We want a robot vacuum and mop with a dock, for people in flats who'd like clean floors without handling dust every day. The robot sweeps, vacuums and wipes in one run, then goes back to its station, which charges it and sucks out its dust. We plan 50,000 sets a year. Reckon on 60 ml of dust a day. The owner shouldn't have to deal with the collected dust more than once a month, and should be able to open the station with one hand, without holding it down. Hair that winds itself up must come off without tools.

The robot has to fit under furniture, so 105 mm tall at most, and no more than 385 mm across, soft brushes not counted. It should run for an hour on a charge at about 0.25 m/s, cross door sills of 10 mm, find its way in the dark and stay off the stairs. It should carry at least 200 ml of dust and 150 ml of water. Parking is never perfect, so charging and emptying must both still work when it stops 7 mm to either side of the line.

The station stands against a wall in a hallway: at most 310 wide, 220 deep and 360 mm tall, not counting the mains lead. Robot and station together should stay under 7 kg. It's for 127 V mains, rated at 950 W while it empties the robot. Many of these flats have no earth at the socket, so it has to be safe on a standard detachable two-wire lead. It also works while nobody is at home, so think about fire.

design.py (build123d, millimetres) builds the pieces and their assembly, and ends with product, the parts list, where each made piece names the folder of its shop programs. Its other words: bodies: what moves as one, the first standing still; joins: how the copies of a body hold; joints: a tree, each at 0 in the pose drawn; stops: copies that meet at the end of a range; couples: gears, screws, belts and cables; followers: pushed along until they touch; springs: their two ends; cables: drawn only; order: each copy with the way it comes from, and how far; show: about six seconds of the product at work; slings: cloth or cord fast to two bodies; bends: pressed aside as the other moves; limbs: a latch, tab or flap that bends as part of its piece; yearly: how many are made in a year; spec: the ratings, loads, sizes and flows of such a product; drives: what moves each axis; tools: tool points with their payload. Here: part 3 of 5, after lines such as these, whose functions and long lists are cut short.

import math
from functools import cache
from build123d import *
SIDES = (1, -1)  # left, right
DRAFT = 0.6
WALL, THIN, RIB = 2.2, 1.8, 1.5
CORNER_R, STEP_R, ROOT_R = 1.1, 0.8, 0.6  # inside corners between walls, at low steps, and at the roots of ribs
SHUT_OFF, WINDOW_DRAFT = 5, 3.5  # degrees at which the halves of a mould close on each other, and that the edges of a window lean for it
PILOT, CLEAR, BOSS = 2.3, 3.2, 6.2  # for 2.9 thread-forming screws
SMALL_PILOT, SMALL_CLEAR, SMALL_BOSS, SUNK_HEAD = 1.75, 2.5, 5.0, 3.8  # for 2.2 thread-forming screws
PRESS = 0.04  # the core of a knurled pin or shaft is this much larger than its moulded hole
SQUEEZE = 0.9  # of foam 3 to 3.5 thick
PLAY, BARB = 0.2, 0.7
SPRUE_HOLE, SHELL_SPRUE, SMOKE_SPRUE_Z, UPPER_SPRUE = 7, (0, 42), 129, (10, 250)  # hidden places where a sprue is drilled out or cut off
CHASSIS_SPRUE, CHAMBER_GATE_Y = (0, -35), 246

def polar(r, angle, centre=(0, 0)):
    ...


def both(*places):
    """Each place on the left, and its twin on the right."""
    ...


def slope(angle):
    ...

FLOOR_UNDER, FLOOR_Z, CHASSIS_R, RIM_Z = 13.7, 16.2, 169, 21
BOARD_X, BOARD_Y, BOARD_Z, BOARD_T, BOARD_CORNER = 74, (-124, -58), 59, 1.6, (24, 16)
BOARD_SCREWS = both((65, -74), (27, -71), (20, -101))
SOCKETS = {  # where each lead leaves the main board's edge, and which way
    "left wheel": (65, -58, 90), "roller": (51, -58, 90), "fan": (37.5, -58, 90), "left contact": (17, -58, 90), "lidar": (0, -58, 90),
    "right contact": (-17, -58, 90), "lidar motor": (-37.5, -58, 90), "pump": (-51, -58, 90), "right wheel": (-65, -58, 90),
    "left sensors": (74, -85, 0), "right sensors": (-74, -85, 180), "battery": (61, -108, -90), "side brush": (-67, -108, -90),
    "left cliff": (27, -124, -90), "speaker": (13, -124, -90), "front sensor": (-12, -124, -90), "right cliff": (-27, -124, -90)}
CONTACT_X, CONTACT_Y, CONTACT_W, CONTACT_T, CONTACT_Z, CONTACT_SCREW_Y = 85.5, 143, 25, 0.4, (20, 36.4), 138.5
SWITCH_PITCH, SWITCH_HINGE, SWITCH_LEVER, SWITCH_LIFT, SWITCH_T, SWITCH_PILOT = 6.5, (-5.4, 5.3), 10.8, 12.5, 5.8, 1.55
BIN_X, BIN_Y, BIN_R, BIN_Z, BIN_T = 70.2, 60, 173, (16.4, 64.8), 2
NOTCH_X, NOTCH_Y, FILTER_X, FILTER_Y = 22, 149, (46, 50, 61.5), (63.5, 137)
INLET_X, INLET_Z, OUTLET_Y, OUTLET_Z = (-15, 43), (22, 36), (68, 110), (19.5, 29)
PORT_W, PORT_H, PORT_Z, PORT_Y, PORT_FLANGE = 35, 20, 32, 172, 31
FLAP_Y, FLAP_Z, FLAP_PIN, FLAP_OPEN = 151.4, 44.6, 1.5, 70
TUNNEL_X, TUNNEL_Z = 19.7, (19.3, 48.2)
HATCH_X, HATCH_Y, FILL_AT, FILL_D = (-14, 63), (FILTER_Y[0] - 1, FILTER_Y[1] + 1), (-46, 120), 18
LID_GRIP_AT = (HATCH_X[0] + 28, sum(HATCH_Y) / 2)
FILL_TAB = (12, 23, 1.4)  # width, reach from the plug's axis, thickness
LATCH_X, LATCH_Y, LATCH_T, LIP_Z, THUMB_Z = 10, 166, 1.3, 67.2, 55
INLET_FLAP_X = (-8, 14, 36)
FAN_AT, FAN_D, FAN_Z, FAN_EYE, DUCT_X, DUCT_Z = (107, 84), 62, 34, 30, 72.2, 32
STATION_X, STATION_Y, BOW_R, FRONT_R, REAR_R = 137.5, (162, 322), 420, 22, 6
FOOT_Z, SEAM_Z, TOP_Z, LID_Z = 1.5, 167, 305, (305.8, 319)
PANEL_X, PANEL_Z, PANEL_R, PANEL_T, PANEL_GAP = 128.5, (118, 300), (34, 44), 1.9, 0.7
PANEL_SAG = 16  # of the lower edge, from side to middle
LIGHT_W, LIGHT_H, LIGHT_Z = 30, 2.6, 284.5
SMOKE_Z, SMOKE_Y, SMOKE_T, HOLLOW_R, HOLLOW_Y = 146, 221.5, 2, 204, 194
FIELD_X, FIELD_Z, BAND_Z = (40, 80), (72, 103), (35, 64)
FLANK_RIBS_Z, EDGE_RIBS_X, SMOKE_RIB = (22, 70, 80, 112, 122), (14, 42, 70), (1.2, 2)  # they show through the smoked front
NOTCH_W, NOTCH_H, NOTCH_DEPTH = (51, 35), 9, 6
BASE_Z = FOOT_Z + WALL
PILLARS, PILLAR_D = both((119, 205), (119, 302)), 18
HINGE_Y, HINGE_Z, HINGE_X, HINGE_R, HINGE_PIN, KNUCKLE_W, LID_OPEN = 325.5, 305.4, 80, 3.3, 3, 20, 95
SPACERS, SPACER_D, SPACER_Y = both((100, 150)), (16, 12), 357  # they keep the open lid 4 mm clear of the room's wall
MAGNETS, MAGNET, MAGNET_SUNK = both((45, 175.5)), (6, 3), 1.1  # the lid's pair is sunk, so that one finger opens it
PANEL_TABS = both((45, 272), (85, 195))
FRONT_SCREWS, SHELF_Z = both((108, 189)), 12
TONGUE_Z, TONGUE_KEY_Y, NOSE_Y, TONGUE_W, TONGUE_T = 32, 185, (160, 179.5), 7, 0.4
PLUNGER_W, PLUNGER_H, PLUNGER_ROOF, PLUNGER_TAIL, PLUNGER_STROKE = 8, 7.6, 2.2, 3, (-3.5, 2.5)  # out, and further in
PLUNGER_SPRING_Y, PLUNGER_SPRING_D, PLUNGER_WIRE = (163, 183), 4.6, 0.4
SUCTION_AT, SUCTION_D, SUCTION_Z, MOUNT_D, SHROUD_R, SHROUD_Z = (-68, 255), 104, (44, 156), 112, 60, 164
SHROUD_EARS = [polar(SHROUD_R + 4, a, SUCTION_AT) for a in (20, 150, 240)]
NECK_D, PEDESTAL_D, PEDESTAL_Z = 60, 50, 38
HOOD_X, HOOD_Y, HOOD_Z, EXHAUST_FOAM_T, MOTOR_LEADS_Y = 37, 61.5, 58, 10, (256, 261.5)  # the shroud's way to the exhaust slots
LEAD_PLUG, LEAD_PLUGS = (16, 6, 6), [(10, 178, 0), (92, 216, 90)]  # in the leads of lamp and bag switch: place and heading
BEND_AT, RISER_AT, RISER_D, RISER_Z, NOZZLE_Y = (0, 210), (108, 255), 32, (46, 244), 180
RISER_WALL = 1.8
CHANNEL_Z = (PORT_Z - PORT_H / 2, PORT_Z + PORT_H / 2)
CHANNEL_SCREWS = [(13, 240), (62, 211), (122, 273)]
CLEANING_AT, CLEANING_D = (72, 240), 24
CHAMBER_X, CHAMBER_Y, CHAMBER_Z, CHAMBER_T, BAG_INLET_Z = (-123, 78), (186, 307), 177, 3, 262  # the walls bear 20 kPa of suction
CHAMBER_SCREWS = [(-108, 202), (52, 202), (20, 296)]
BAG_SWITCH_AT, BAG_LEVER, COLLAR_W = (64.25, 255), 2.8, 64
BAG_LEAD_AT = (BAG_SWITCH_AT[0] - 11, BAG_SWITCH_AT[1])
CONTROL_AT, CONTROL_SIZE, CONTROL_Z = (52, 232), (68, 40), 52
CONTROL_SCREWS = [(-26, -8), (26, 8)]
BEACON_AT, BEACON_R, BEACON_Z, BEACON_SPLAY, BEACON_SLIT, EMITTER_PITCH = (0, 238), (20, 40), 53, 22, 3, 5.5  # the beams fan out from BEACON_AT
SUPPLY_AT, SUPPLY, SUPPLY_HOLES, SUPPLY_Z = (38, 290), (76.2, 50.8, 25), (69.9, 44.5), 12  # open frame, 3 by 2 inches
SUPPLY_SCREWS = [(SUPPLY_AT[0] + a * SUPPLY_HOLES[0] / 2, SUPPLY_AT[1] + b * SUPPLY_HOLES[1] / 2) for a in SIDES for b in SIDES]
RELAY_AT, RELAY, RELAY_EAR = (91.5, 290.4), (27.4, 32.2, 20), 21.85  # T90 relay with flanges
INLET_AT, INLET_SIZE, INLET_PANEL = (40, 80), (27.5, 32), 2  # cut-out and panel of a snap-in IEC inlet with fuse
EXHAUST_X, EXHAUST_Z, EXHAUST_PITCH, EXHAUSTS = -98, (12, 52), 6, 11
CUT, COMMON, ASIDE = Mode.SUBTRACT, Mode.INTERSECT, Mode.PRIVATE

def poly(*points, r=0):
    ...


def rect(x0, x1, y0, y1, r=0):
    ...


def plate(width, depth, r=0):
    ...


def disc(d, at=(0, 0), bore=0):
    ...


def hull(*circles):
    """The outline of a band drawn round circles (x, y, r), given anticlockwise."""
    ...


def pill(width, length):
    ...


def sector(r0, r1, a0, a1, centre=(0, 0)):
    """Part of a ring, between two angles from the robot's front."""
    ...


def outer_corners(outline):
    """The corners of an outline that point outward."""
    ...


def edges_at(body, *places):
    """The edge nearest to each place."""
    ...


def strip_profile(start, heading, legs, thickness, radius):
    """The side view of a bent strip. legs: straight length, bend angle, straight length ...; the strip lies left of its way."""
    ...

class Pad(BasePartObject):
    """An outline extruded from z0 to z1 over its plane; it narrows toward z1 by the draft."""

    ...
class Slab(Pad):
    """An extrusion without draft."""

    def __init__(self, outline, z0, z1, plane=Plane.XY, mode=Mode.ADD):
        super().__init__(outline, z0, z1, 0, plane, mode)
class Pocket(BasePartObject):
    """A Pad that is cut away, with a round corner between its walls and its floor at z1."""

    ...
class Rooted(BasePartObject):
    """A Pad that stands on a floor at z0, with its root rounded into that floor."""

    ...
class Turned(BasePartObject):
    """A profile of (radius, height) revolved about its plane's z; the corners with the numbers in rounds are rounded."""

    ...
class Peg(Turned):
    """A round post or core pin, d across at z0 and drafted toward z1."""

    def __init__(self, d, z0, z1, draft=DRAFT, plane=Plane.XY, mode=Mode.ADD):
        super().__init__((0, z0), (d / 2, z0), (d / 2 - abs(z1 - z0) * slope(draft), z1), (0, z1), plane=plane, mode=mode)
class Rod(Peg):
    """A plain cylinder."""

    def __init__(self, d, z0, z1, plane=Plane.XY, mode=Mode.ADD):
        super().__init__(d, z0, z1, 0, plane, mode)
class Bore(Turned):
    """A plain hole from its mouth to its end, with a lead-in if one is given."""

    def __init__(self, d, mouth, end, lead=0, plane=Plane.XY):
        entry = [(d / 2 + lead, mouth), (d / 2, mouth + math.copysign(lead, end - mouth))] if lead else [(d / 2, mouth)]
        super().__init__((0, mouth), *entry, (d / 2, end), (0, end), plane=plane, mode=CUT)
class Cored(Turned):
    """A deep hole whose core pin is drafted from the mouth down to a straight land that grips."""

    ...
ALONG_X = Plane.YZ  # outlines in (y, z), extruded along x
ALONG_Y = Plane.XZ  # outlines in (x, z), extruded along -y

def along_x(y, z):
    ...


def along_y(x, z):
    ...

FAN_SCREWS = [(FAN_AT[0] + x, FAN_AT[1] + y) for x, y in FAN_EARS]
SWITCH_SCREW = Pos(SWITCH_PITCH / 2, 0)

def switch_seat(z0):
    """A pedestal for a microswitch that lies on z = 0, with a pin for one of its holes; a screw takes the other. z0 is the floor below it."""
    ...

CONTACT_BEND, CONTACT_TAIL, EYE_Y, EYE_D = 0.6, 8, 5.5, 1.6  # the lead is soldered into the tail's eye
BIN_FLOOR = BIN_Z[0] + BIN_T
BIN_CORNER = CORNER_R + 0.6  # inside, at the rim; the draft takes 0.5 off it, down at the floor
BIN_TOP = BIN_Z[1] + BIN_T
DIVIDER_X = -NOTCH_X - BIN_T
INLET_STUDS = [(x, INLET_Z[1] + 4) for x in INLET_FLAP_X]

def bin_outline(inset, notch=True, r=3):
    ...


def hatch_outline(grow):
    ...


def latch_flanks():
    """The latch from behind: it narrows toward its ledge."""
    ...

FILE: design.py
@cache
def make_bin_top():
    """Welded on the bin. The tongue at its rear is the latch: the forefinger presses its ledge down, while thumb and middle finger draw the bin out by the port's flange."""
    with BuildSketch() as outline:
        add(bin_outline(0, False))
        add(rect(-LATCH_X - 1.6, LATCH_X + 1.6, NOTCH_Y + 1, 200), mode=CUT)
    with BuildSketch() as tongue:  # locates the top for welding
        add(bin_outline(BIN_T + PLAY, r=BIN_T + BIN_CORNER))
        fillet(outer_corners(tongue), BIN_CORNER - PLAY)
        offset(amount=-1.2, kind=Kind.INTERSECTION, mode=CUT)
        for x0, x1, y1 in ((DIVIDER_X - 2, DIVIDER_X + RIB + 1, 200), (FILTER_X[0] - 3, BIN_X, 200), (DIVIDER_X, BIN_X, HATCH_Y[0] + 3)):
            add(rect(x0, x1, 0, y1), mode=CUT)
    with BuildSketch() as ledge:  # the lid lies on this and on the filter's rails
        add(hatch_outline(RIB) - hatch_outline(-2.5))
        add(rect(-BIN_X, FILTER_X[0] - 3, HATCH_Y[0] + 5, 200), mode=COMMON)
    under, low, end = BIN_TOP - LATCH_T, THUMB_Z - 2, BIN_R - 0.4
    latch = poly((NOTCH_Y + 1, BIN_TOP), (NOTCH_Y + 1, under), (LATCH_Y - THIN, under), (LATCH_Y - THIN + 0.2, low), (end, low), (end - 0.1, THUMB_Z + 1.5), (end - 1.3, THUMB_Z + 1.5),
                 (end - 1.4, THUMB_Z), (LATCH_Y + 0.2, THUMB_Z), (LATCH_Y, LIP_Z + 1), (LATCH_Y - 1, LIP_Z + 1), (LATCH_Y - 4, BIN_TOP))
    with BuildPart() as top:
        Slab(outline.sketch, BIN_Z[1], BIN_TOP)
        Pad(hatch_outline(0), BIN_TOP, BIN_Z[1], 3, mode=CUT)
        Slab(tongue.sketch, BIN_Z[1] - 1.5, BIN_Z[1])
        Slab(ledge.sketch, BIN_Z[1] - 2, BIN_Z[1])
        with Locations(FILL_AT):
            Rod(FILL_D + 3, BIN_Z[1] - 2.5, BIN_Z[1])
            Pad(rect(-10, 10, -FILL_TAB[1] - 18, -FILL_D / 2 - 0.7, 4), BIN_Z[1], BIN_TOP - 7, 3)
            Pad(rect(-8.2, 8.2, -FILL_TAB[1] - 16.2, -FILL_D / 2 - 2.5, 2.5), BIN_TOP, BIN_TOP - 5.2, 3, mode=CUT)  # a fingertip gets under the plug's tab here
            Slab(rect(-FILL_TAB[0] / 2 - 0.3, FILL_TAB[0] / 2 + 0.3, -FILL_TAB[1], 0), BIN_TOP - FILL_TAB[2], BIN_TOP, mode=CUT)
            Peg(FILL_D, BIN_TOP, BIN_Z[1] - 2.5, 3, mode=CUT)
        with BuildPart():
            Slab(latch, -LATCH_X, LATCH_X, ALONG_X)
            Slab(latch_flanks(), -BIN_R - 2, -NOTCH_Y, ALONG_Y, COMMON)
    return top.part


LID_EDGE = hatch_outline(-2)


@cache
def make_filter_lid_seal():
    """A soft rim, moulded on the lid; a groove leaves a lip of 0.6, which the hatch bends in by 0.35."""
    with BuildPart() as rim:
        Pad(hatch_outline(0.35), BIN_TOP, BIN_Z[1], 14)
        Pad(hatch_outline(-0.25) - hatch_outline(-1.5), BIN_TOP, BIN_TOP - 1.3, 8, mode=CUT)
        Pad(LID_EDGE, BIN_TOP, BIN_Z[1], 3, mode=CUT)
    return rim.part


@cache
def make_filter_lid():
    """Thumb and finger pinch the web between its two pockets; the filter comes out through its hatch."""
    with BuildPart() as lid:
        Pad(LID_EDGE, BIN_TOP, BIN_Z[1], 3)
        with Locations(LID_GRIP_AT):
            Rooted(plate(40, 28, 5), BIN_Z[1], BIN_TOP - 13, 2)
            with GridLocations(19, 0, 2, 1):
                Pocket(plate(17, 24, 3), BIN_TOP, BIN_TOP - 11, 2)
    return lid.part


@cache
def make_fill_plug():
    """It is peeled out by its tab."""
    width, reach, thick = FILL_TAB
    with BuildPart() as plug:
        Peg(FILL_D + 0.6, 0, -6, 3)
        Slab(rect(-width / 2, width / 2, -reach, 0, 3), -thick, 0)
        Peg(FILL_D - 3.4, 0, -4.2, 3, mode=CUT)
        Bore(1.3, -6, -4.2, plane=Plane((4, 0, 0)))  # breather
    return plug.part


@cache
def make_inlet_flap():
    """Hangs inside the inlet on three studs, and the airstream lifts it; z runs from the wall into the bin, y upward from the studs."""
    x0, x1, low = INLET_X[0] - 2, INLET_X[1] + 1, INLET_Z[0] - 2 - INLET_STUDS[0][1]
    with BuildPart() as flap:
        Slab(rect(-x1, -x0, low, 3, 1.5), 0, 0.8)
        with Locations(*[(-x, 0) for x in INLET_FLAP_X]):
            Turned((0, 0), (1.33, 0), (1.33, -1.6), (1, -2), (0, -2))
    return flap.part


def tunnel_outline(grow):
    return rect(-TUNNEL_X - grow, TUNNEL_X + grow, TUNNEL_Z[0] - grow, TUNNEL_Z[1] + grow, 1 + grow)


PORT_FACE = NOTCH_Y - (BIN_Z[1] - PORT_Z) * slope(DRAFT)  # the notch's wall at the port

@cache
def make_bin_port():
    """The tunnel that the station's nozzle meets, with a flange that its gasket still covers 8 mm aside; the flap's pin lies in its two notches."""
    with BuildPart() as port:
        Pad(tunnel_outline(THIN + 0.2), THIN - PORT_Y, -PORT_FACE + 0.3, plane=ALONG_Y)
        Slab(rect(-PORT_FLANGE, PORT_FLANGE, TUNNEL_Z[0] - WALL, TUNNEL_Z[1] + WALL, 3), THIN - PORT_Y, -PORT_Y, ALONG_Y)
        with Locations(ALONG_Y):
            Pocket(tunnel_outline(0.2), -PORT_FACE + 0.3, THIN - PORT_Y, r=STEP_R)
        with Locations((0, 0, PORT_Z)):
            Slab(plate(PORT_W + 1, PORT_H + 1, 2), -PORT_Y, THIN - PORT_Y, ALONG_Y, CUT)
        Slab(hull((FLAP_Y, FLAP_Z, FLAP_PIN / 2 - 0.01), (NOTCH_Y - 2, FLAP_Z, FLAP_PIN / 2 + 0.06)), -NOTCH_X, NOTCH_X, ALONG_X, CUT)
        Slab(poly((NOTCH_Y, BIN_Z[1]), (NOTCH_Y - BIN_Z[1] * slope(DRAFT), 0), (NOTCH_Y - 5, 0), (NOTCH_Y - 5, BIN_Z[1])), -NOTCH_X, NOTCH_X, ALONG_X, CUT)
    return port.part


FLAP_X, FLAP_BACK = TUNNEL_X - PLAY, NOTCH_Y - 0.2 - FLAP_Y
FLAP_PRELOAD = 20  # degrees by which the spring's legs stand wider when it is free


@cache
def make_port_flap():
    """The origin lies on its pin."""
    with BuildPart() as flap:
        Slab(rect(-PORT_W / 2, PORT_W / 2, TUNNEL_Z[0] + 1.2 - FLAP_Z, -1.2, 1), -FLAP_BACK - RIB, -FLAP_BACK, ALONG_Y)
        for side in SIDES:
            Slab(hull((0, 0, 2), (FLAP_BACK + 0.8, -4.5, 0.8)), side * (FLAP_X - 3), side * FLAP_X, ALONG_X)
        Bore(FLAP_PIN + 0.15, -FLAP_X, FLAP_X, plane=ALONG_X)
    return flap.part


@cache
def make_flap_spring():
    """A torsion spring on the flap's pin, wound up by FLAP_PRELOAD as it sits: one leg lies under the tunnel's roof, the other presses the flap shut."""
    wire, coil = 0.35, 1.25
    with BuildPart() as spring:
        Slab(disc(2 * coil + wire, bore=2 * coil - wire), -2, 2, ALONG_X)
        for x, start, end in ((1.8, (0, coil), (9, TUNNEL_Z[1] + 0.1 - FLAP_Z - wire / 2)), (-1.8, (-0.6, -1.1), (FLAP_BACK + RIB + wire / 2 - 0.05, -12))):
            way = Vector(0, end[0] - start[0], end[1] - start[1])
            Rod(wire, 0, way.length, Plane((x, *start), z_dir=way))
    return spring.part


BIN_LEAN = (BIN_Z[1] - BIN_FLOOR) * slope(DRAFT)
SPONGE = rect(FILTER_Y[0] + BIN_LEAN, FILTER_Y[1] - BIN_LEAN, BIN_FLOOR, BIN_Z[1], 1)
CARTRIDGE_Y, CARTRIDGE_Z = (FILTER_Y[0] + 2.8, FILTER_Y[1] - 2.8), (BIN_FLOOR + 2.3, BIN_Z[1] - 2.3)
CARTRIDGE, FILTER_SEAL_T = rect(*CARTRIDGE_Y, *CARTRIDGE_Z, 1), 3
FILTER_SEAL = poly((FILTER_Y[0] + BIN_LEAN - SQUEEZE, BIN_FLOOR - SQUEEZE), (FILTER_Y[1] - BIN_LEAN + SQUEEZE, BIN_FLOOR - SQUEEZE),
                   (FILTER_Y[1] + SQUEEZE, BIN_Z[1] + SQUEEZE), (FILTER_Y[0] - SQUEEZE, BIN_Z[1] + SQUEEZE), r=2) - CARTRIDGE


@cache
def make_filter_sponge():
    with BuildPart() as sponge:
        Slab(SPONGE, 0, FILTER_X[1] - FILTER_X[0])
    return sponge.part


@cache
def make_filter_seal():
    """A foam frame round the cartridge; it presses on floor, walls and lid, so that no dust passes by."""
    with BuildPart() as seal:
        Slab(FILTER_SEAL, 0, FILTER_SEAL_T)
    return seal.part


@cache
def make_pleated_filter():
    (x0, x1), (y0, y1), (z0, z1) = FILTER_X[1:], CARTRIDGE_Y, CARTRIDGE_Z
    pleats, frame = 14, 2
    step = (y1 - y0 - 2 * frame + 1) / (2 * pleats)
    zigzag = [(x0 + 1 + (x1 - x0 - 3.4) * (k % 2), y0 + frame - 0.5 + k * step) for k in range(2 * pleats + 1)]
    with BuildPart() as cartridge:
        Slab(CARTRIDGE, x0, x1, ALONG_X)
        Slab(rect(y0 + frame, y1 - frame, z0 + frame, z1 - frame), x0, x1, ALONG_X, CUT)
        Slab(poly(*zigzag, *[(x + 1.4, y) for x, y in zigzag[::-1]]), z0 + 1, z1 - 1)
    return cartridge.part


@cache
def make_fan_duct():
    """Leads the clean air from the bin's side to the fan's eye."""
    corners = ((DUCT_X, OUTLET_Y[0] - 4), (85, 51), (146, 80), (146, 88), (88, 117), (DUCT_X, OUTLET_Y[1] + 4))
    with BuildSketch() as inner:
        add(poly(*corners))
        offset(amount=-THIN, kind=Kind.INTERSECTION)
    with BuildPart() as room:
        Pocket(inner.sketch, FLOOR_Z, DUCT_Z - THIN, r=STEP_R, mode=Mode.ADD)
        for at, outward in zip(FAN_SCREWS, (0, 100, 205)):  # screw bosses, tied to the wall
            Pad(hull((*at, SMALL_BOSS / 2), (*polar(6, outward, at), 3.4)), FLOOR_Z, DUCT_Z, -DRAFT, mode=CUT)
    with BuildPart() as duct:
        Pad(poly(*corners), FLOOR_Z, DUCT_Z)
        add(room.part, mode=CUT)
        Pad(rect(DUCT_X - 1, DUCT_X + 3, *OUTLET_Y), FLOOR_Z, OUTLET_Z[1], mode=CUT)
        with Locations(*FAN_SCREWS):
            Rod(SMALL_BOSS, DUCT_Z, FAN_Z)
            Cored(SMALL_PILOT, FLOOR_Z, FLOOR_Z + 7.6, 0.3)
            Cored(SMALL_PILOT, FAN_Z, FAN_Z - 8, 0.3)
        with Locations(FAN_AT):
            Bore(FAN_EYE, DUCT_Z, DUCT_Z - THIN)
    return duct.part


FAN_GASKET_T, DUCT_GASKET_T = 3, 3.5
FAN_GASKET = disc(FAN_EYE + 10, bore=FAN_EYE)
DUCT_GASKET = rect(OUTLET_Y[0] - 4, OUTLET_Y[1] + 4, FLOOR_Z + 0.1, DUCT_Z, 1) - rect(*OUTLET_Y, OUTLET_Z[0] - 0.2, OUTLET_Z[1], 1)


@cache
def make_fan_gasket():
    with BuildPart() as gasket:
        Slab(FAN_GASKET, 0, FAN_GASKET_T)
    return gasket.part


@cache
def make_duct_gasket():
    with BuildPart() as gasket:
        Slab(DUCT_GASKET, 0, DUCT_GASKET_T)
    return gasket.part


def main_board_outline():
    (y0, y1), (dx, dy) = BOARD_Y, BOARD_CORNER
    return [(-BOARD_X, y1), (-BOARD_X, y0 + dy), (dx - BOARD_X, y0 + dy), (dx + dy - BOARD_X, y0), (BOARD_X - dx - dy, y0), (BOARD_X - dx, y0 + dy), (BOARD_X, y0 + dy), (BOARD_X, y1)]


BOARD_HOLE = 2.7
PACK_PEG_D, PACK_PEG_INSET = 3, 5.3  # the peg of the pack's Micro-Fit 3.0 header snaps into this hole, so far from the edge


@cache
def make_main_board():
    x, y, heading = SOCKETS["battery"]
    with BuildPart() as board:
        Slab(poly(*main_board_outline()), 0, BOARD_T)
        with Locations(*BOARD_SCREWS):
            Bore(BOARD_HOLE, 0, BOARD_T)
        with Locations(polar(-PACK_PEG_INSET, heading, (x, y))):
            Bore(PACK_PEG_D, 0, BOARD_T)
    return board.part


# ---------------------------------------------------------------- station

def station_plan(inset, front=None, taper=0):
    """The outline at the top of the housing. front: another inset for the bowed face; taper: draft of the flanks, ahead of the smoked front's end."""
    front = inset if front is None else front
    flank = [(STATION_X - inset + (y - SMOKE_Y) * slope(taper), y) for y in (0, STATION_Y[1] - inset)]
    with BuildSketch(mode=ASIDE) as s:
        add(disc(2 * (BOW_R - front), (0, STATION_Y[0] + BOW_R)))
        add(poly(*flank, *[(-x, y) for x, y in flank[::-1]]), mode=COMMON)
        fillet(s.vertices().group_by(Axis.Y)[-1], max(REAR_R - inset, 2.5))
        fillet([v for v in s.vertices() if v.Y < 230 and abs(v.X) > 1], FRONT_R - inset)
    return s.sketch


def lean(z):
    """How far the station's wall has drawn in at a height."""
    return (TOP_Z - z) * slope(DRAFT)


def station_body(inset, z0, z1, front=None, taper=0):
    """The station's outer body between two heights, less inset all round."""
    with BuildPart(mode=ASIDE) as body:
        Pad(station_plan(inset + lean(z1), None if front is None else front + lean(z1), taper), z1, z0)
    return body.part


def front_y(x, z, inset=0):
    return STATION_Y[0] + BOW_R - math.sqrt((BOW_R - inset - lean(z)) ** 2 - x ** 2)


def panel_outline(grow):
    """Seen from the front: round shoulders and a lower edge that sags."""
    x, top, low = PANEL_X + grow, PANEL_Z[1] + grow, PANEL_Z[0] - grow
    with BuildSketch(mode=ASIDE) as s:
        with BuildLine():
            Polyline((x, low + PANEL_SAG), (x, top), (-x, top), (-x, low + PANEL_SAG))
            ThreePointArc((-x, low + PANEL_SAG), (0, low), (x, low + PANEL_SAG))
        make_face()
        fillet(s.vertices().group_by(Axis.Y)[0], PANEL_R[1] + grow)
        fillet(s.vertices().group_by(Axis.Y)[-1], PANEL_R[0] + grow)
    return s.sketch


@cache
def panel_pocket():
    """The room that the panel takes in the station's front."""
    with BuildPart(mode=ASIDE) as pocket:
        Slab(panel_outline(PANEL_GAP), 10 - STATION_Y[0], -STATION_Y[0] - 40, ALONG_Y)
        add(station_body(PANEL_T + PLAY, 100, TOP_Z), mode=CUT)
    return pocket.part


def hollow(grow):
    """The plan of the hollow that the robot parks in."""
    return disc(2 * (HOLLOW_R + grow), (0, HOLLOW_Y - HOLLOW_R))


SUCTION_WAY = disc(NECK_D + 6, SUCTION_AT)
RELAY_SCREWS = [(RELAY_AT[0], RELAY_AT[1] + side * RELAY_EAR) for side in SIDES]
COVER_Z = CHANNEL_Z[0] - 2
INLET_FRAME = along_y(*INLET_AT).location * Pos(0, 0, STATION_Y[1] - lean(INLET_AT[1]) - WALL + INLET_PANEL) * Rot(DRAFT, 0, 0)
INLET_SEAT = plate(INLET_SIZE[0] + 4.5, INLET_SIZE[1] + 5, 2.5)


def plenum(inset, end):
    """The plan of the shroud's foot with its hood, about the motor's axis."""
    return disc(2 * (SHROUD_R - inset)) + rect(inset - HOOD_X, HOOD_X - inset, 0, end)


def exhaust_slots():
    with BuildSketch(mode=ASIDE) as slots:
        with Locations(*[(EXHAUST_X + k * EXHAUST_PITCH, sum(EXHAUST_Z) / 2) for k in range(EXHAUSTS)]):
            add(pill(3, EXHAUST_Z[1] - EXHAUST_Z[0]))
    return slots.sketch


@cache
def make_lower_housing():
    top = SEAM_Z - PLAY
    with BuildPart() as opening:
        Pad(rect(-200, 200, 100, SMOKE_Y + SMOKE_Z * slope(DRAFT) / 2), 0, SMOKE_Z)
        add(station_body(WALL + 0.1, 0, BASE_Z), mode=CUT)
        Slab(hollow(SMOKE_T + PLAY), 0, BASE_Z + 1)
    with BuildSketch() as cells:  # inside the motor's pedestal, between its ribs
        add(disc(PEDESTAL_D - 0.8))
        with PolarLocations(0, 6):
            add(rect(PEDESTAL_D / 2 - 10, PEDESTAL_D, -1, 1), mode=CUT)
        fillet(outer_corners(cells), CORNER_R)
    with BuildPart() as housing:
        add(station_body(0, FOOT_Z, top))
        Pocket(station_plan(WALL + lean(top)), top, BASE_Z)
        add(opening.part, mode=CUT)
        Slab(panel_outline(PANEL_GAP), 10 - STATION_Y[0], -STATION_Y[0] - 40, ALONG_Y, CUT)
        # inside
        with Locations(*PILLARS):
            Rooted(disc(PILLAR_D), BASE_Z, SEAM_Z + PLAY)
            Pocket(disc(PILLAR_D - 3.6), FOOT_Z, SEAM_Z - 2)
            Peg(BOSS, SEAM_Z - 2, SEAM_Z - 9)
            Bore(PILOT, SEAM_Z + PLAY, SEAM_Z - 9, 0.4)
        for places, z, boss, pilot in ((FRONT_SCREWS + SHROUD_EARS, SHELF_Z, BOSS, PILOT), (CHANNEL_SCREWS, COVER_Z, BOSS, PILOT),
                                       (SUPPLY_SCREWS + RELAY_SCREWS, SUPPLY_Z, BOSS, PILOT)):
            with Locations(*places):
                Rooted(disc(boss + 0.2), BASE_Z, z, r=ROOT_R)
                Bore(pilot, z, BASE_Z - 0.5, 0.3)
        stop_y = TONGUE_KEY_Y + PLUNGER_TAIL + PLUNGER_STROKE[1]
        with Locations(*both((CONTACT_X, 0))):  # each contact's spring bears on the blade, and the wall behind it ends the stroke
            Pad(rect(-1.6, 1.6, PLUNGER_SPRING_Y[1] - 0.25, stop_y + 1), BASE_Z, TONGUE_Z - PLUNGER_ROOF - 0.4)
            Pad(rect(-6, 6, stop_y - 0.2, stop_y + 2.2), BASE_Z, TONGUE_Z - PLUNGER_ROOF - 0.4)
        with Locations(SUCTION_AT):
            Rooted(plenum(-0.1, HOOD_Y + 1) - plenum(2.1, HOOD_Y + 3), BASE_Z, SHELF_Z)  # the shroud stands on this wall, which keeps the exhaust from the electrics
            with Locations(*both((HOOD_X / 2, HOOD_Y - EXHAUST_FOAM_T - 0.8))):
                Pad(plate(6, 2), BASE_Z, HOOD_Z / 2)  # these hold the exhaust filter up
        for x, y in (*SHROUD_EARS, PILLARS[3]):  # webs to the wall
            Pad(hull((x, y, 2), (*polar(SHROUD_R - 0.9, math.degrees(math.atan2(y - SUCTION_AT[1], x - SUCTION_AT[0])), SUCTION_AT), 1)) - disc(PILOT + 1, (x, y)) - disc(PILLAR_D - 2, PILLARS[3]), BASE_Z, SHELF_Z - 1)
        for y in MOTOR_LEADS_Y:
            Slab(rect(SUCTION_AT[0] + SHROUD_R - 4, SUCTION_AT[0] + SHROUD_R + 1, y - 1.25, y + 1.25), SHELF_Z - 2.6, SHELF_Z, mode=CUT)
        with Locations(SUCTION_AT):
            Rooted(disc(PEDESTAL_D + 4.4) - cells.sketch, BASE_Z, PEDESTAL_Z + 5, r=STEP_R)
            Peg(PEDESTAL_D - 0.8 + 2 * (PEDESTAL_Z - BASE_Z) * slope(DRAFT), PEDESTAL_Z, PEDESTAL_Z + 5, -DRAFT, mode=CUT)
        with Locations(CLEANING_AT):  # a closed well leads from below to the duct's plug
            Rooted(disc(CLEANING_D + 10.4), BASE_Z, COVER_Z - PLAY)
            Peg(CLEANING_D + 6.4, FOOT_Z, COVER_Z - PLAY, mode=CUT)
        with Locations(INLET_FRAME):
            Slab(INLET_SEAT, 0, 1, mode=CUT)
        Slab(exhaust_slots(), -STATION_Y[1] - 1, 6 - STATION_Y[1], ALONG_Y, CUT)
        with Locations((INLET_AT[0], 0, INLET_AT[1])):
            Slab(plate(*INLET_SIZE, 1), -STATION_Y[1] - 1, 6 - STATION_Y[1], ALONG_Y, CUT)
        for x, z in SPACERS:
            root_y = STATION_Y[1] - lean(z) - PLAY
            with Locations(along_y(x, z).location * Pos(0, 0, root_y)):
                Rooted(disc(SPACER_D[0], bore=SPACER_D[1]), 0, SPACER_Y - root_y)
    return housing.part


PANEL_WALL = PANEL_T + PLAY + 2  # the front wall lies behind the panel
UPPER_FLOOR = SEAM_Z + PLAY + WALL
LEAD_WAYS = [(-12, 204), (66, 232)]
LEAD_PLUG_PLACES = [Pos(x, y, UPPER_FLOOR) * Rot(0, 0, heading) for x, y, heading in LEAD_PLUGS]


def panel_windows():
    with BuildSketch(mode=ASIDE) as windows:
        with Locations(*PANEL_TABS):
            add(rect(-4.2, 4.2, -1.8, 0.2))
        with Locations((0, LIGHT_Z)):
            Rectangle(LIGHT_W + 6, 9)
    return windows.sketch


@cache
def make_upper_housing():
    low = SEAM_Z + PLAY
    with BuildPart() as housing:
        add(station_body(0, low, TOP_Z))
        Pocket(station_plan(WALL, PANEL_WALL), TOP_Z, UPPER_FLOOR)
        add(panel_pocket(), mode=CUT)
        # inside
        Slab(station_plan(lean(low) + WALL + PLAY, lean(low) + 7) - station_plan(lean(low) + WALL + PLAY + RIB, lean(low) + 7 + RIB) - rect(-CONTACT_X, CONTACT_X, 100, 200), low - 2.8, low)
        Slab((hollow(-PLAY) - hollow(-PLAY - RIB)) & rect(-60, 60, 100, 200), low - 2.8, low)  # locks the smoked front's top in
        with Locations(*LEAD_PLUG_PLACES):
            Slab(plate(LEAD_PLUG[0] + 2 * RIB, LEAD_PLUG[1] + 2 * RIB) - plate(*LEAD_PLUG[:2]), 0, 2.8)
        with Locations(UPPER_SPRUE):
            Peg(4.4, low, low - 2.8)
        with Locations(*CHAMBER_SCREWS):
            Peg(BOSS + 0.2, UPPER_FLOOR, CHAMBER_Z)
            Bore(PILOT, CHAMBER_Z, low, 0.4)
        with Locations(*PILLARS):
            Bore(CLEAR, low, UPPER_FLOOR)
        Slab(SUCTION_WAY + disc(RISER_D + 1, RISER_AT), low, UPPER_FLOOR, mode=CUT)
        with Locations(*LEAD_WAYS):
            Bore(10, low, UPPER_FLOOR)
        Slab(panel_windows(), -STATION_Y[0], -STATION_Y[0] - 20, ALONG_Y, CUT)
        with Locations(*both((HINGE_X, STATION_Y[1]))):
            Slab(plate(2 * KNUCKLE_W + 1.4, 10), TOP_Z - 2.8, TOP_Z, mode=CUT)
        with Locations((WALL - STATION_X, CHAMBER_GATE_Y)):
            Pad(plate(1, 14), TOP_Z, TOP_Z - 2.8, mode=CUT)  # room for the mark of the chamber's gate
    return housing.part


@cache
def make_front_panel():
    """Four tabs place it, and double-sided tape holds it on the upper housing."""
    with BuildPart() as panel:
        add(station_body(0, 100, TOP_Z))
        add(station_body(PANEL_T, 100, TOP_Z), mode=CUT)
        Slab(panel_outline(0), 10 - STATION_Y[0], -STATION_Y[0] - 40, ALONG_Y, COMMON)
        with Locations((0, 0, LIGHT_Z)):
            Slab(light_outline(0.1), -STATION_Y[0] + 1, -STATION_Y[0] - 6, ALONG_Y, CUT)
        with Locations(*[along_y(x, z).location * Pos(0, 0, front_y(x, z)) for x, z in PANEL_TABS]):
            Pad(rect(-4, 4, -RIB - 0.1, 0), 1.05, 6)
    return panel.part


def light_outline(grow):
    """A slim lens that tapers to both ends."""
    with BuildSketch(mode=ASIDE) as s:
        Ellipse(LIGHT_W / 2 + grow, LIGHT_H / 2 + grow)
    return s.sketch


LIGHT_Y = front_y(0, LIGHT_Z)


@cache
def make_light_guide():
    """z runs rearward from the panel's face; the lamp sits in the socket behind."""
    back = PANEL_T + 0.35
    with BuildPart() as guide:
        Slab(light_outline(0), 0.1, back)
        Slab(plate(LIGHT_W + 4, 7, 1), back, back + 1.5)
        Peg(6, back + 1.5, back + 7)
        Cored(3.15, back + 7, back + 2, 0.3)
    return guide.part


SMOKE_END_Y = SMOKE_Y - 0.3 + SMOKE_Z * slope(DRAFT) / 2  # of the flanks, at the floor


@cache
def make_smoked_front():
    top, back = SMOKE_Z - PLAY, SMOKE_Y - 0.3
    flank = STATION_X - lean(top)

    def shell(inset, grow, z=top, r=0):
        with BuildPart(mode=ASIDE) as body:
            add(station_body(inset, FOOT_Z, z, taper=DRAFT))
            Slab(hollow(grow), 0, z + 1, mode=CUT)
            if r:  # where the bow meets the hollow
                fillet(edges_at(body, *[(x, y, z / 2) for x, y in both((CONTACT_X, STATION_Y[0]))]), r)
        return body.part

    with BuildSketch() as ribs:
        with Locations(*((0, z) for z in FLANK_RIBS_Z)):
            with GridLocations(2 * flank - 8, 0, 2, 1):
                Rectangle(12, SMOKE_RIB[0] + 0.5)
        with Locations(*both(*((x, PANEL_Z[0] - 4) for x in EDGE_RIBS_X))):
            Rectangle(SMOKE_RIB[0] + 0.5, 12)
    with BuildSketch() as fields:
        for side in SIDES:
            add(rect(side * FIELD_X[0], side * FIELD_X[1], *FIELD_Z, 1))
    with BuildSketch() as backing:
        for side in SIDES:
            add(rect(side * (FIELD_X[0] - 2), side * (FIELD_X[1] + 2), FIELD_Z[0] - 2, FIELD_Z[1] + 2, 3))
    nose_w, nose_h, nose_z = PLUNGER_W + 4.8, PLUNGER_H + 4.8, TONGUE_Z - PLUNGER_H / 2
    noses = [(side * CONTACT_X, 0, nose_z) for side in SIDES]
    beside_hollow = Slab(rect(-STATION_X, STATION_X, 100, STATION_Y[1]) - hollow(0), 0, SMOKE_Z)
    with BuildPart() as front:
        for body, spare, mode in ((station_body(0, FOOT_Z, top, taper=DRAFT), -2, Mode.ADD), (beside_hollow, 2, COMMON)):
            with BuildPart(mode=mode) as face:  # the contacts' noses run round into the bow and into the hollow
                add(body)
                with Locations(*[(side * (CONTACT_X + spare), 0, nose_z) for side in SIDES]):
                    Pad(plate(nose_w + 2 * abs(spare), nose_h, 2), -NOSE_Y[1], -NOSE_Y[0], plane=ALONG_Y)
                fillet(face.edges(Select.NEW), STEP_R)
        add(shell(SMOKE_T, SMOKE_T, r=SMOKE_T), mode=CUT)
        Pad(rect(-flank - 5, flank + 5, 100, SMOKE_END_Y), 0, top, mode=COMMON)
        Pad(rect(-flank - 5, flank + 5, FOOT_Z, top), -SMOKE_Y - 1, 1 - NOSE_Y[0], plane=ALONG_Y, mode=COMMON)
        for outline, depth, mode in ((backing, 2 * SMOKE_T - 0.4, Mode.ADD), (fields, SMOKE_T - 0.4, CUT)):  # the two sunk fields
            with BuildPart(mode=mode):
                Slab(hollow(depth) - hollow(1 if mode == Mode.ADD else -1), FOOT_Z, top)
                Slab(outline.sketch, -STATION_Y[0], -HOLLOW_Y - 10, ALONG_Y, COMMON)
        with BuildPart(mode=CUT):  # the band that the infrared beams pass
            Slab(rect(-flank + 6, flank - 6, 100, back), *BAND_Z)
            add(shell(0.2, 0.2), mode=CUT)
        with BuildPart() as shelf:  # a shelf shuts the hollow behind the panel
            Pad(rect(-90, 90, top - 7.4, top - 5), -HOLLOW_Y - 1, -STATION_Y[0], plane=ALONG_Y)
            Slab(hollow(1) - hollow(0), top - 10, top - 2)
            Slab(hollow(0.5) & rect(-88, 88, STATION_Y[0], SMOKE_Y), 0, top, mode=COMMON)
            fillet(shelf.edges().filter_by(GeomType.ELLIPSE), CORNER_R)
            Pad(rect(-86, 86, top - 12, top), -HOLLOW_Y - 1, -STATION_Y[0], plane=ALONG_Y, mode=COMMON)
            add(station_body(PANEL_T + PLAY, FOOT_Z, top), mode=COMMON)
        with BuildPart():  # behind the panel it goes on up to the upper housing, so that the panel closes nothing
            add(shell(SMOKE_T - 0.5, 0, SEAM_Z - PLAY))
            add(shell(PANEL_WALL, SMOKE_T, SEAM_Z, SMOKE_T), mode=CUT)
            Slab((panel_outline(PANEL_GAP + 2) & rect(-200, 200, 0, top)) + panel_outline(PANEL_GAP - 0.3), 10 - STATION_Y[0], -STATION_Y[0] - 40, ALONG_Y, COMMON)
        with BuildPart():
            Pad(ribs.sketch, -STATION_Y[0], 6 - back, plane=ALONG_Y)
            add(shell(1, 1), mode=COMMON)
            add(shell(SMOKE_T + SMOKE_RIB[1], SMOKE_T + SMOKE_RIB[1]), mode=CUT)
        add(panel_pocket(), mode=CUT)
        # port, the noses' guides and screw tabs
        Bore(SPRUE_HOLE, HOLLOW_Y - 1, HOLLOW_Y + 3, plane=along_y(0, SMOKE_SPRUE_Z))
        with Locations((0, 0, PORT_Z)):
            Slab(plate(PORT_W + 4.6, PORT_H + 4.6, 0.5), 10 - HOLLOW_Y, -HOLLOW_Y - 6, ALONG_Y, CUT)
        with BuildPart():
            with Locations(*noses):
                Slab(plate(nose_w, nose_h, 2), -NOSE_Y[1], -NOSE_Y[0], ALONG_Y)
            add(shell(1, 1), mode=COMMON)
        with Locations(*noses):
            Pad(plate(PLUNGER_W + 2 * PLAY, PLUNGER_H + 2 * PLAY, STEP_R), -NOSE_Y[0], -NOSE_Y[1] - 3, -DRAFT, ALONG_Y, CUT)
        for x, y in FRONT_SCREWS:
            with BuildPart():
                Pad(rect(x - 5, x + 5, SHELF_Z - 0.1, SHELF_Z + 2.3), 14 - y, -y - 4.5, plane=ALONG_Y)
                add(station_body(1, FOOT_Z, top), mode=COMMON)
                Slab(disc(CLEAR, (x, y)), SHELF_Z - 1, SHELF_Z + 3, mode=CUT)
            fillet(front.edges(Select.NEW), STEP_R)
    return front.part


def chamber_outline(grow):
    return rect(CHAMBER_X[0] - grow, CHAMBER_X[1] + grow, CHAMBER_Y[0] - grow, CHAMBER_Y[1] + grow, 14 + grow)


CHAMBER_FLOOR = CHAMBER_Z + CHAMBER_T
BAG_INLET = along_x(RISER_AT[1], BAG_INLET_Z)
BAG_SWITCH = Pos(*BAG_SWITCH_AT, CHAMBER_FLOOR + 2) * Rot(0, 0, -90)
COLLAR_X, BAG_TOP = (CHAMBER_X[1] - 7.7, CHAMBER_X[1] - 5), TOP_Z - 2
INLET_WALL_X = CHAMBER_X[1] - 2 - lean(BAG_INLET_Z)
HINGE_AXIS = along_x(HINGE_Y, HINGE_Z)
FOAM, FOAM_T = (88, 80, 8), 10
FOAM_MAT = plate(*FOAM)

@cache
def make_bag_chamber():
    """The tub for the bag, with the deck that closes the housing and the fixed half of the hinge"""
    with BuildSketch() as grille:
        with Locations(SUCTION_AT):
            Circle(NECK_D / 2 - 3)
            Rectangle(46, NECK_D, mode=COMMON)
            with GridLocations(6, 0, 7, 1):
                Rectangle(2, NECK_D, mode=CUT)
            Rectangle(NECK_D, 2, mode=CUT)
    with BuildPart() as chamber:
        Slab(station_plan(WALL + 0.3, PANEL_WALL + 0.3), TOP_Z - 2, TOP_Z)
        Rooted(chamber_outline(CHAMBER_T - 2), TOP_Z - 2, CHAMBER_Z)
        Pocket(chamber_outline(-2), TOP_Z, CHAMBER_FLOOR, r=CHAMBER_T / 2)
        with Locations(SUCTION_AT):
            Rooted(disc(NECK_D, bore=NECK_D - 4.4), CHAMBER_Z, SHROUD_Z - 2.6, r=ROOT_R)
            Slab(plate(FOAM[0] + 2 * RIB, FOAM[1] + 2 * RIB, FOAM[2] + RIB) - FOAM_MAT, CHAMBER_FLOOR, CHAMBER_FLOOR + 3)  # frame of the motor filter
        Slab(grille.sketch, CHAMBER_Z, CHAMBER_FLOOR, mode=CUT)
        for side in SIDES:  # rails for the bag's collar
            edge = RISER_AT[1] + side * (COLLAR_W / 2 + 1.4)
            Pad(poly((CHAMBER_X[1] - 1.35, edge - side), (CHAMBER_X[1] - 1.35, edge + side * 2.2), (COLLAR_X[0] - 3.2, edge + side * 2.2), (COLLAR_X[0] - 3.2, edge - side * 5),
                     (COLLAR_X[0] - 0.05, edge - side * 5), (COLLAR_X[0] - 0.05, edge - side)), CHAMBER_FLOOR, BAG_INLET_Z + 10)
        Bore(RISER_D + 0.1, CHAMBER_X[1] + 2, CHAMBER_X[1] - 4, plane=BAG_INLET)
        with Locations(*CHAMBER_SCREWS):
            Bore(CLEAR, CHAMBER_Z, CHAMBER_FLOOR)
        with Locations(BAG_SWITCH):
            add(switch_seat(-2))
            with Locations(SWITCH_SCREW):
                Peg(4.4, -2 - CHAMBER_T, -3.5 - CHAMBER_T)
                Cored(SWITCH_PILOT, 0, -5, 0.2)
        with Locations(BAG_LEAD_AT):
            Bore(3.4, CHAMBER_Z, CHAMBER_FLOOR)
        with Locations(*MAGNETS):
            Peg(MAGNET[0] + 3, TOP_Z - 2, TOP_Z - MAGNET[1] - 1.6)
            Cored(MAGNET[0] + 0.1, TOP_Z, TOP_Z - MAGNET[1] - 0.1, 0.3)
        for x, _ in both((HINGE_X - KNUCKLE_W * 0.75 - 0.1, 0), (HINGE_X + KNUCKLE_W * 0.75 + 0.1, 0)):
            half = KNUCKLE_W / 4 - 0.1
            Slab(rect(x - half, x + half, STATION_Y[1] - 4, HINGE_Y), HINGE_Z - 2.8, TOP_Z)
            Rod(2 * HINGE_R, x - half, x + half, HINGE_AXIS)
        Bore(HINGE_PIN - PRESS, -STATION_X, STATION_X, plane=HINGE_AXIS)
    return chamber.part


LID_GASKET, LID_GASKET_T = chamber_outline(5) - chamber_outline(-1), 3


@cache
def make_lid_gasket():
    """Soft foam: the lid's rib sinks a third into it with about 5 N, and the magnets pull with 8 N"""
    with BuildPart() as gasket:
        Slab(LID_GASKET, 0, LID_GASKET_T)
    return gasket.part


def lid_notch():
    """The finger's notch, from the front."""
    low, wide, narrow = LID_Z[0], NOTCH_W[0] / 2, NOTCH_W[1] / 2
    flare = (wide - narrow) / NOTCH_H
    with BuildSketch(mode=ASIDE) as notch:
        add(poly((-wide - flare, low - 1), (wide + flare, low - 1), (narrow, low + NOTCH_H), (-narrow, low + NOTCH_H)))
        fillet(notch.vertices().group_by(Axis.Y)[-1], 4)
    return notch.sketch


@cache
def make_lid():
    low, top = LID_Z
    wide, back = NOTCH_W[0] / 2, STATION_Y[0] + NOTCH_DEPTH
    with BuildPart() as room:
        Pad(station_plan(WALL), low, top - WALL, 2)
        Pad(rect(-wide - 1 - THIN, wide + 1 + THIN, 140, back + THIN) - rect(-wide - 1, wide + 1, 130, back), top, low, 1, mode=CUT)  # the finger pocket's wall
        fillet(room.edges().group_by(Axis.Z)[-1], CORNER_R)
    with BuildPart() as lid:
        Pad(station_plan(0), low, top, 2)
        fillet(lid.edges().group_by(Axis.Z)[-1], 2)
        add(room.part, mode=CUT)
        Slab(lid_notch(), 5 - STATION_Y[0], 1 - back, ALONG_Y, CUT)
        # sealing rib, ribs against the suction, magnets and hinge
        Rooted(chamber_outline(2.8) - chamber_outline(1.2), top - WALL, TOP_Z + LID_GASKET_T * 0.65, r=ROOT_R)
        with Locations((sum(CHAMBER_X) / 2, sum(CHAMBER_Y) / 2)):
            with GridLocations(25, 0, 8, 1):
                Rooted(plate(1.4, CHAMBER_Y[1] - CHAMBER_Y[0] + 4), top - WALL, top - WALL - 9.5, r=ROOT_R)
        with Locations(*MAGNETS):  # the lid rests on these bosses
            Peg(MAGNET[0] + 3, top - WALL, TOP_Z)
            Cored(MAGNET[0] + 0.1, TOP_Z, TOP_Z + MAGNET_SUNK + MAGNET[1], 0.3)
            Peg(MAGNET[0] - 1, TOP_Z + MAGNET[1], top - WALL, mode=CUT)
        Pad(rect(COLLAR_X[0] - 3, COLLAR_X[1] + 1, RISER_AT[1] - 0.9, RISER_AT[1] + 0.9), top - WALL, BAG_TOP + 0.1)  # holds the bag's collar down
        tail = (HINGE_Y - STATION_Y[1] + 0.05 - 2.9 * math.sin(math.radians(LID_OPEN))) / -math.cos(math.radians(LID_OPEN))  # meets the rear wall
        for side in SIDES:
            x0, x1 = side * (HINGE_X - KNUCKLE_W / 2), side * (HINGE_X + KNUCKLE_W / 2)
            Rod(2 * HINGE_R, x0, x1, HINGE_AXIS)
            Slab(rect(x0, x1, STATION_Y[1] - 1.5, HINGE_Y), low, HINGE_Z + 2.8)
            Slab(rect(x0, x1, HINGE_Y, HINGE_Y + tail), HINGE_Z - 2.9, low)
        Bore(HINGE_PIN + 0.15, -STATION_X, STATION_X, plane=HINGE_AXIS)
    return lid.part


def channel_outline(grow):
    r = PORT_W / 2 + grow
    with BuildSketch(mode=ASIDE) as s:
        add(hull((*BEND_AT, r), (*RISER_AT, r)))
        add(rect(-r, r, NOZZLE_Y - (0 if grow > 0 else 2), BEND_AT[1]))
    return s.sketch


def channel_ears():
    with BuildSketch(mode=ASIDE) as ears:
        way = Vector(*RISER_AT) - Vector(*BEND_AT)
        for x, y in CHANNEL_SCREWS:
            along = min((Vector(x, y) - Vector(*BEND_AT)).dot(way.normalized()), way.length)
            root = Vector(*BEND_AT) + way.normalized() * along
            root += (Vector(x, y) - root).normalized() * (PORT_W / 2 - 1)
            add(hull((x, y, 3.8), (root.X, root.Y, 5)))
    return ears.sketch


CONTROL_POSTS = [(CONTROL_AT[0] + x, CONTROL_AT[1] + y) for x, y in CONTROL_SCREWS]
BEACON = sector(*BEACON_R, -1.5 * BEACON_SPLAY, 1.5 * BEACON_SPLAY, BEACON_AT)
BEAMS = [Pos(*BEACON_AT) * Rot(0, 0, k * BEACON_SPLAY) for k in (-1, 0, 1)]


@cache
def make_floor_duct():
    """The channel from the port to the riser, open below"""
    low, roof = CHANNEL_Z
    with BuildPart() as duct:
        Pad(channel_outline(2), low, roof + 2)
        Slab(channel_ears(), low, low + 2)
        Pocket(channel_outline(0), low, roof)
        with Locations(RISER_AT):
            Rooted(disc(RISER_D + 4.6), roof + 2, RISER_Z[0] + 10, r=STEP_R)
            Peg(RISER_D + 0.25, RISER_Z[0] + 10, RISER_Z[0], mode=CUT)
            Peg(RISER_D - 4, roof, RISER_Z[0], mode=CUT)
        with Locations(*CONTROL_POSTS):
            Peg(SMALL_BOSS, roof + 2, CONTROL_Z)
            Bore(SMALL_PILOT, CONTROL_Z, roof + 2, 0.3)
        with BuildSketch(mode=ASIDE) as socket:  # places the beacon's holder
            offset(BEACON, RIB, kind=Kind.INTERSECTION)
            offset(BEACON, 0.05, kind=Kind.INTERSECTION, mode=CUT)
            add(rect(-15, 15, NOZZLE_Y, BEACON_AT[1]), mode=COMMON)
        Slab(socket.sketch, roof + 2, roof + 5)
        with Locations(*CHANNEL_SCREWS):
            Bore(CLEAR, low, low + 2)
    return duct.part


@cache
def make_duct_cover():
    with BuildPart() as cover:
        Slab(channel_outline(2) + channel_ears(), COVER_Z, CHANNEL_Z[0])
        with Locations(*CHANNEL_SCREWS):
            Bore(CLEAR, COVER_Z, CHANNEL_Z[0])
        with Locations(CLEANING_AT):
            Bore(CLEANING_D, COVER_Z, CHANNEL_Z[0], 0.4)
    return cover.part


@cache
def make_cleaning_plug():
    """Pulled out from below to clear a blockage."""
    with BuildPart() as plug:
        Peg(CLEANING_D + 4, 0, -1.5, 3)
        Pad(disc(CLEANING_D + 0.6, bore=CLEANING_D - 4), 0, 2.2, 2)
        Pad(plate(2.4, 14, 1), -1.5, -11, 2)
    return plug.part


PORT_SEAL_FACE = plate(PORT_W + 19, PORT_H + 9, 4)
PORT_GASKET, PORT_GASKET_T = PORT_SEAL_FACE - plate(PORT_W + 9, PORT_H + 1, 1.5), 5
PIPE_GASKET, PIPE_GASKET_T = disc(RISER_D + 5.5, bore=RISER_D - 2), 3.5
SEAL_L = NOZZLE_Y + 7 - PORT_Y - 0.74 * PORT_GASKET_T


@cache
def make_port_gasket():
    """Soft skinned foam: the robot's port squeezes it by a quarter with under 3 N, and the suction draws it tighter."""
    with BuildPart() as gasket:
        Slab(PORT_GASKET, 0, PORT_GASKET_T)
    return gasket.part


@cache
def make_pipe_gasket():
    """One at each mouth of the elbow: the riser slides through the first, the bag's collar lies on the second."""
    with BuildPart() as gasket:
        Slab(PIPE_GASKET, 0, PIPE_GASKET_T)
    return gasket.part


@cache
def make_port_seal():
    """A soft sleeve on the duct's nose, which carries the port's gasket."""
    w, h = PORT_W + 4, PORT_H + 4
    with BuildPart() as seal:
        Pad(plate(w + 3.4, h + 3.4, 2), 7, 0)
        Slab(PORT_SEAL_FACE, 7, SEAL_L)
        Pad(plate(w - 0.6, h - 0.6, 0.4), 0, 7, mode=CUT)
        Pad(plate(PORT_W + 1, PORT_H + 1, 2), SEAL_L, 7, 8, mode=CUT)
    return seal.part


@cache
def make_riser():
    """32 mm waste pipe"""
    with BuildPart() as pipe:
        Slab(disc(RISER_D, bore=RISER_D - 2 * RISER_WALL), 0, RISER_Z[1] - RISER_Z[0])
    return pipe.part


@cache
def make_elbow():
    """The origin lies where its two axes meet"""
    reach, low = INLET_WALL_X + 0.2 - RISER_AT[0], RISER_Z[1] - 10 - BAG_INLET_Z
    with BuildPart() as elbow:
        Peg(RISER_D + 5, 0, low)
        Peg(RISER_D + 5, 0, RISER_D / 2 + 1)
        Rod(RISER_D, reach, 0, ALONG_X)
        Peg(RISER_D + 0.7, low, low + 10, 1, mode=CUT)
        Pocket(disc(RISER_D - 1.2), low + 10, RISER_D / 2 - 1, 1.2)
        Peg(RISER_D - 4, reach, 0, 1, ALONG_X, CUT)
    return elbow.part


@cache
def make_motor_shroud():
    """Its hood leads all the exhaust through a filter to the rear slots"""
    with BuildPart() as shroud:
        Peg(2 * SHROUD_R, SHELF_Z, SHROUD_Z)
        fillet(shroud.edges().group_by(Axis.Z)[-1], 2.5)
        Pad(rect(-HOOD_X, HOOD_X, 0, HOOD_Y), SHELF_Z, HOOD_Z)
        Pad(rect(2 - HOOD_X, HOOD_X - 2, 0, HOOD_Y + 3), SHELF_Z, HOOD_Z - 2, mode=CUT)
        for x, y in SHROUD_EARS:
            x, y = x - SUCTION_AT[0], y - SUCTION_AT[1]
            Slab(hull((x, y, 3.6), (x * 0.86, y * 0.86, 6)), SHELF_Z, SHELF_Z + 2.2)
            Bore(CLEAR, SHELF_Z, SHELF_Z + 2.2, plane=Plane((x, y, 0)))
        Peg(2 * SHROUD_R - 4, SHELF_Z, SHROUD_Z - 2, mode=CUT)
        Bore(NECK_D + 2, SHROUD_Z - 2, SHROUD_Z)
    return shroud.part


@cache
def make_upper_mount():
    """Seals the motor's fan cover to the shroud and to the chamber's neck"""
    r, top = SUCTION_D / 2, SHROUD_Z - 1.6
    with BuildPart() as mount:
        Turned((NECK_D / 2 - 7, SUCTION_Z[1]), (r, SUCTION_Z[1]), (r, SUCTION_Z[1] - 9), (MOUNT_D / 2 + 0.4, SUCTION_Z[1] - 9), (MOUNT_D / 2, top - 2), (MOUNT_D / 2 - 2, top), (NECK_D / 2 - 7, top))
    return mount.part


TAIL_D = 40


@cache
def make_lower_mount():
    with BuildPart() as mount:
        Turned((10, PEDESTAL_Z), (PEDESTAL_D / 2 - 0.2, PEDESTAL_Z), (PEDESTAL_D / 2, SUCTION_Z[0] + 7), (TAIL_D / 2 - 0.5, SUCTION_Z[0] + 7), (TAIL_D / 2 - 0.5, SUCTION_Z[0]), (10, SUCTION_Z[0]))
    return mount.part


@cache
def make_motor_filter():
    with BuildPart() as foam:
        Slab(FOAM_MAT, 0, FOAM_T)
    return foam.part


EXHAUST_MAT = rect(2 - HOOD_X, HOOD_X - 2, BASE_Z, HOOD_Z - 1.5, 1)


@cache
def make_exhaust_filter():
    """Catches the brushes' carbon"""
    with BuildPart() as foam:
        Slab(EXHAUST_MAT, 0, EXHAUST_FOAM_T)
    return foam.part


TONGUE_BEND, TONGUE_REACH = 2, TONGUE_KEY_Y - CONTACT_Y
TONGUE_LEGS = (CONTACT_TAIL + TONGUE_REACH - TONGUE_BEND - TONGUE_T, 90, PLUNGER_H - TONGUE_BEND - TONGUE_T - 0.6)


@cache
def make_station_contact():
    """The tongue that the robot backs against. The origin lies at the hole that keys it in its plunger."""
    with BuildPart() as tongue:
        Slab(strip_profile((-CONTACT_TAIL, 0), 0, TONGUE_LEGS, TONGUE_T, TONGUE_BEND), -TONGUE_W / 2, TONGUE_W / 2, ALONG_X)
        Bore(SMALL_CLEAR, 0, TONGUE_T)
        with Locations((0, -EYE_Y)):
            Bore(EYE_D, 0, TONGUE_T)
    return tongue.part


@cache
def make_contact_plunger():
    """Moulded onto the tongue, and drawn in the tongue's frame. Its spring lies in the channel, and the collar ends its way out."""
    half, nose, seat = PLUNGER_W / 2, TONGUE_REACH - TONGUE_T, TONGUE_KEY_Y - PLUNGER_SPRING_Y[0]
    with BuildSketch() as side:
        add(rect(-PLUNGER_TAIL - 1, nose, TONGUE_T, PLUNGER_H))
        fillet(side.vertices().group_by(Axis.X)[-1].sort_by(Axis.Y)[0], TONGUE_BEND)
    with BuildPart() as plunger:
        Slab(side.sketch, -half, half, ALONG_X)
        Pad(rect(-half, half, -PLUNGER_TAIL, nose + 1), TONGUE_T, PLUNGER_H, mode=COMMON)
        fillet(plunger.edges().filter_by(Axis.Y).group_by(Axis.Z)[-1], STEP_R - PLAY)
        Slab(rect(-half - 1, half + 1, -PLUNGER_TAIL, TONGUE_KEY_Y - NOSE_Y[1] + PLUNGER_STROKE[0]), -1.4, TONGUE_T + 1.2)
        for y0, y1 in ((-PLUNGER_TAIL - 1, seat), (seat + THIN, nose - THIN)):
            Pad(rect(1.45 - half, half - 1.45, y0, y1), PLUNGER_H, PLUNGER_ROOF, mode=CUT)
        fillet(plunger.edges().filter_by(Axis.Y).filter_by_position(Axis.Z, PLUNGER_ROOF - 0.1, PLUNGER_ROOF + 0.1), STEP_R)
        add(make_station_contact(), mode=CUT)
    return plunger.part


@cache
def make_contact_spring():
    with BuildPart() as spring:
        Slab(disc(PLUNGER_SPRING_D, bore=PLUNGER_SPRING_D - 2 * PLUNGER_WIRE), 0, PLUNGER_SPRING_Y[1] - PLUNGER_SPRING_Y[0])
    return spring.part


def beacon_windows():
    """Each cell's slit, and the notch for its emitter."""
    (r0, r1), low, top = BEACON_R, CHANNEL_Z[1] + 2, BEACON_Z + 3
    edge = [(BEACON_SLIT / 2 + (BEACON_Z - z) * slope(WINDOW_DRAFT), z) for z in (low, top)]
    with BuildPart(mode=ASIDE) as windows:
        with Locations(*BEAMS):
            Slab(poly(*edge, *[(-x, z) for x, z in edge[::-1]]), r1 - 4, r1 + 2, ALONG_Y)
            Slab(hull((0, BEACON_Z, 2.55), (0, low, 3.02)), r0 - 2, r0 + 4, ALONG_Y)
    return windows.part


@cache
def make_beacon_holder():
    """Three cells, each with an emitter and a slit: the middle beam lies within 15 degrees of the centre line, the left and right ones from 7 to 37."""
    (r0, r1), low, roof = BEACON_R, CHANNEL_Z[1] + 2, BEACON_Z + 4
    with BuildSketch() as cells:
        add(sector(r0 + THIN, r1 - THIN, -1.5 * BEACON_SPLAY, 1.5 * BEACON_SPLAY, BEACON_AT))
        for k, wall in ((-1.5, THIN), (-0.5, 0.7), (0.5, 0.7), (1.5, THIN)):
            with Locations(Pos(*BEACON_AT) * Rot(0, 0, k * BEACON_SPLAY)):
                add(rect(-wall, wall, -r1, 0), mode=CUT)
        fillet(cells.vertices(), CORNER_R + 0.2)
    with BuildPart() as holder:
        Pad(BEACON, low, roof + THIN)
        Pocket(cells.sketch, low, roof)
        add(beacon_windows(), mode=CUT)
    return holder.part


@cache
def make_control_board():
    with BuildPart() as board:
        Slab(plate(*CONTROL_SIZE), 0, BOARD_T)
        with Locations(*CONTROL_SCREWS):
            Bore(BOARD_HOLE, 0, BOARD_T)
    return board.part


# ---------------------------------------------------------------- bought parts

def pan_head(head, high, shank):
    """A pan head screw with a cross recess, on the given profile of its shank."""
    with BuildPart() as screw:
        Turned(*shank, (head / 2, 0), (head / 2, high * 0.5), (head * 0.32, high), (0, high))
        for w, h in ((head * 0.5, head * 0.12), (head * 0.12, head * 0.5)):
            Slab(plate(w, h), high * 0.4, high, mode=CUT)
    return screw.part


@cache
def make_tapping_screw(d, length):
    return pan_head(1.9 * d, 0.83 * d, ((0, -length), (0.1 * d, -length), (d / 2, 0.8 * d - length), (d / 2, 0)))


@cache
def make_sunk_screw(d, length):
    """ISO 7050; the top of its head lies on z = 0."""
    with BuildPart() as screw:
        Turned((0, -length), (0.1 * d, -length), (d / 2, 0.8 * d - length), (d / 2, (d - SUNK_HEAD) / 2), (SUNK_HEAD / 2, 0), (0, 0))
        for w, h in ((SUNK_HEAD * 0.45, 0.45), (0.45, SUNK_HEAD * 0.45)):
            Slab(plate(w, h), -0.9, 0, mode=CUT)
    return screw.part


@cache
def make_machine_screw(d, length):
    """ISO 7045"""
    return pan_head(2 * d, 0.8 * d, ((0, -length), (0.38 * d, -length), (d / 2, 0.12 * d - length), (d / 2, 0)))


@cache
def make_pin(d, length):
    """ISO 2338; the knurl of those that have one is left off"""
    with BuildPart() as pin:
        Rod(d, 0, length)
        chamfer(pin.edges().filter_by(GeomType.CIRCLE), d / 10)
    return pin.part


@cache
def make_ring(outer, bore, length):
    with BuildPart() as ring:
        Slab(disc(outer, bore=bore), 0, length)
    return ring.part


@cache
def make_motor_can(motor, encoder=False):
    """The face lies on z = 0 and the can behind it."""
    d, length, boss, boss_h, pitch, thread, shaft, _ = motor
    with BuildPart() as can:
        Rod(d, -length, 0)
        chamfer(can.edges().filter_by(GeomType.CIRCLE), 0.6)
        Rod(boss, 0, boss_h)
        Turned((d / 2 - 0.3, 2.5 - length), (d / 2, 2.5 - length), (d / 2, 2.9 - length), (d / 2 - 0.3, 2.9 - length), mode=CUT)  # seam of the end cap
        with GridLocations(2 * pitch, 0, 2, 1):
            Bore(thread, 0, -3.5)
            Slab(plate(0.5, 2), -length - 2.5, -length)
        if encoder:
            Slab(disc(d - 2), -length - 2.2, -length - 1)
            Slab(rect(-5, 5, 7.5, 10.5), -length - 5.6, -length - 2.2)
        Bore(shaft + 0.06, boss_h, -length - 2.2 if encoder else 2 - length)
    return can.part


@cache
def make_motor_rotor(motor, encoder=False):
    length, shaft, reach = motor[1], motor[6], motor[7]
    with BuildPart() as rotor:
        Rod(shaft, -length - 2.4 if encoder else 2.1 - length, reach)
        if encoder:
            Rod(13, -length - 5.2, -length - 2.4)  # eight-pole magnet disc
    return rotor.part
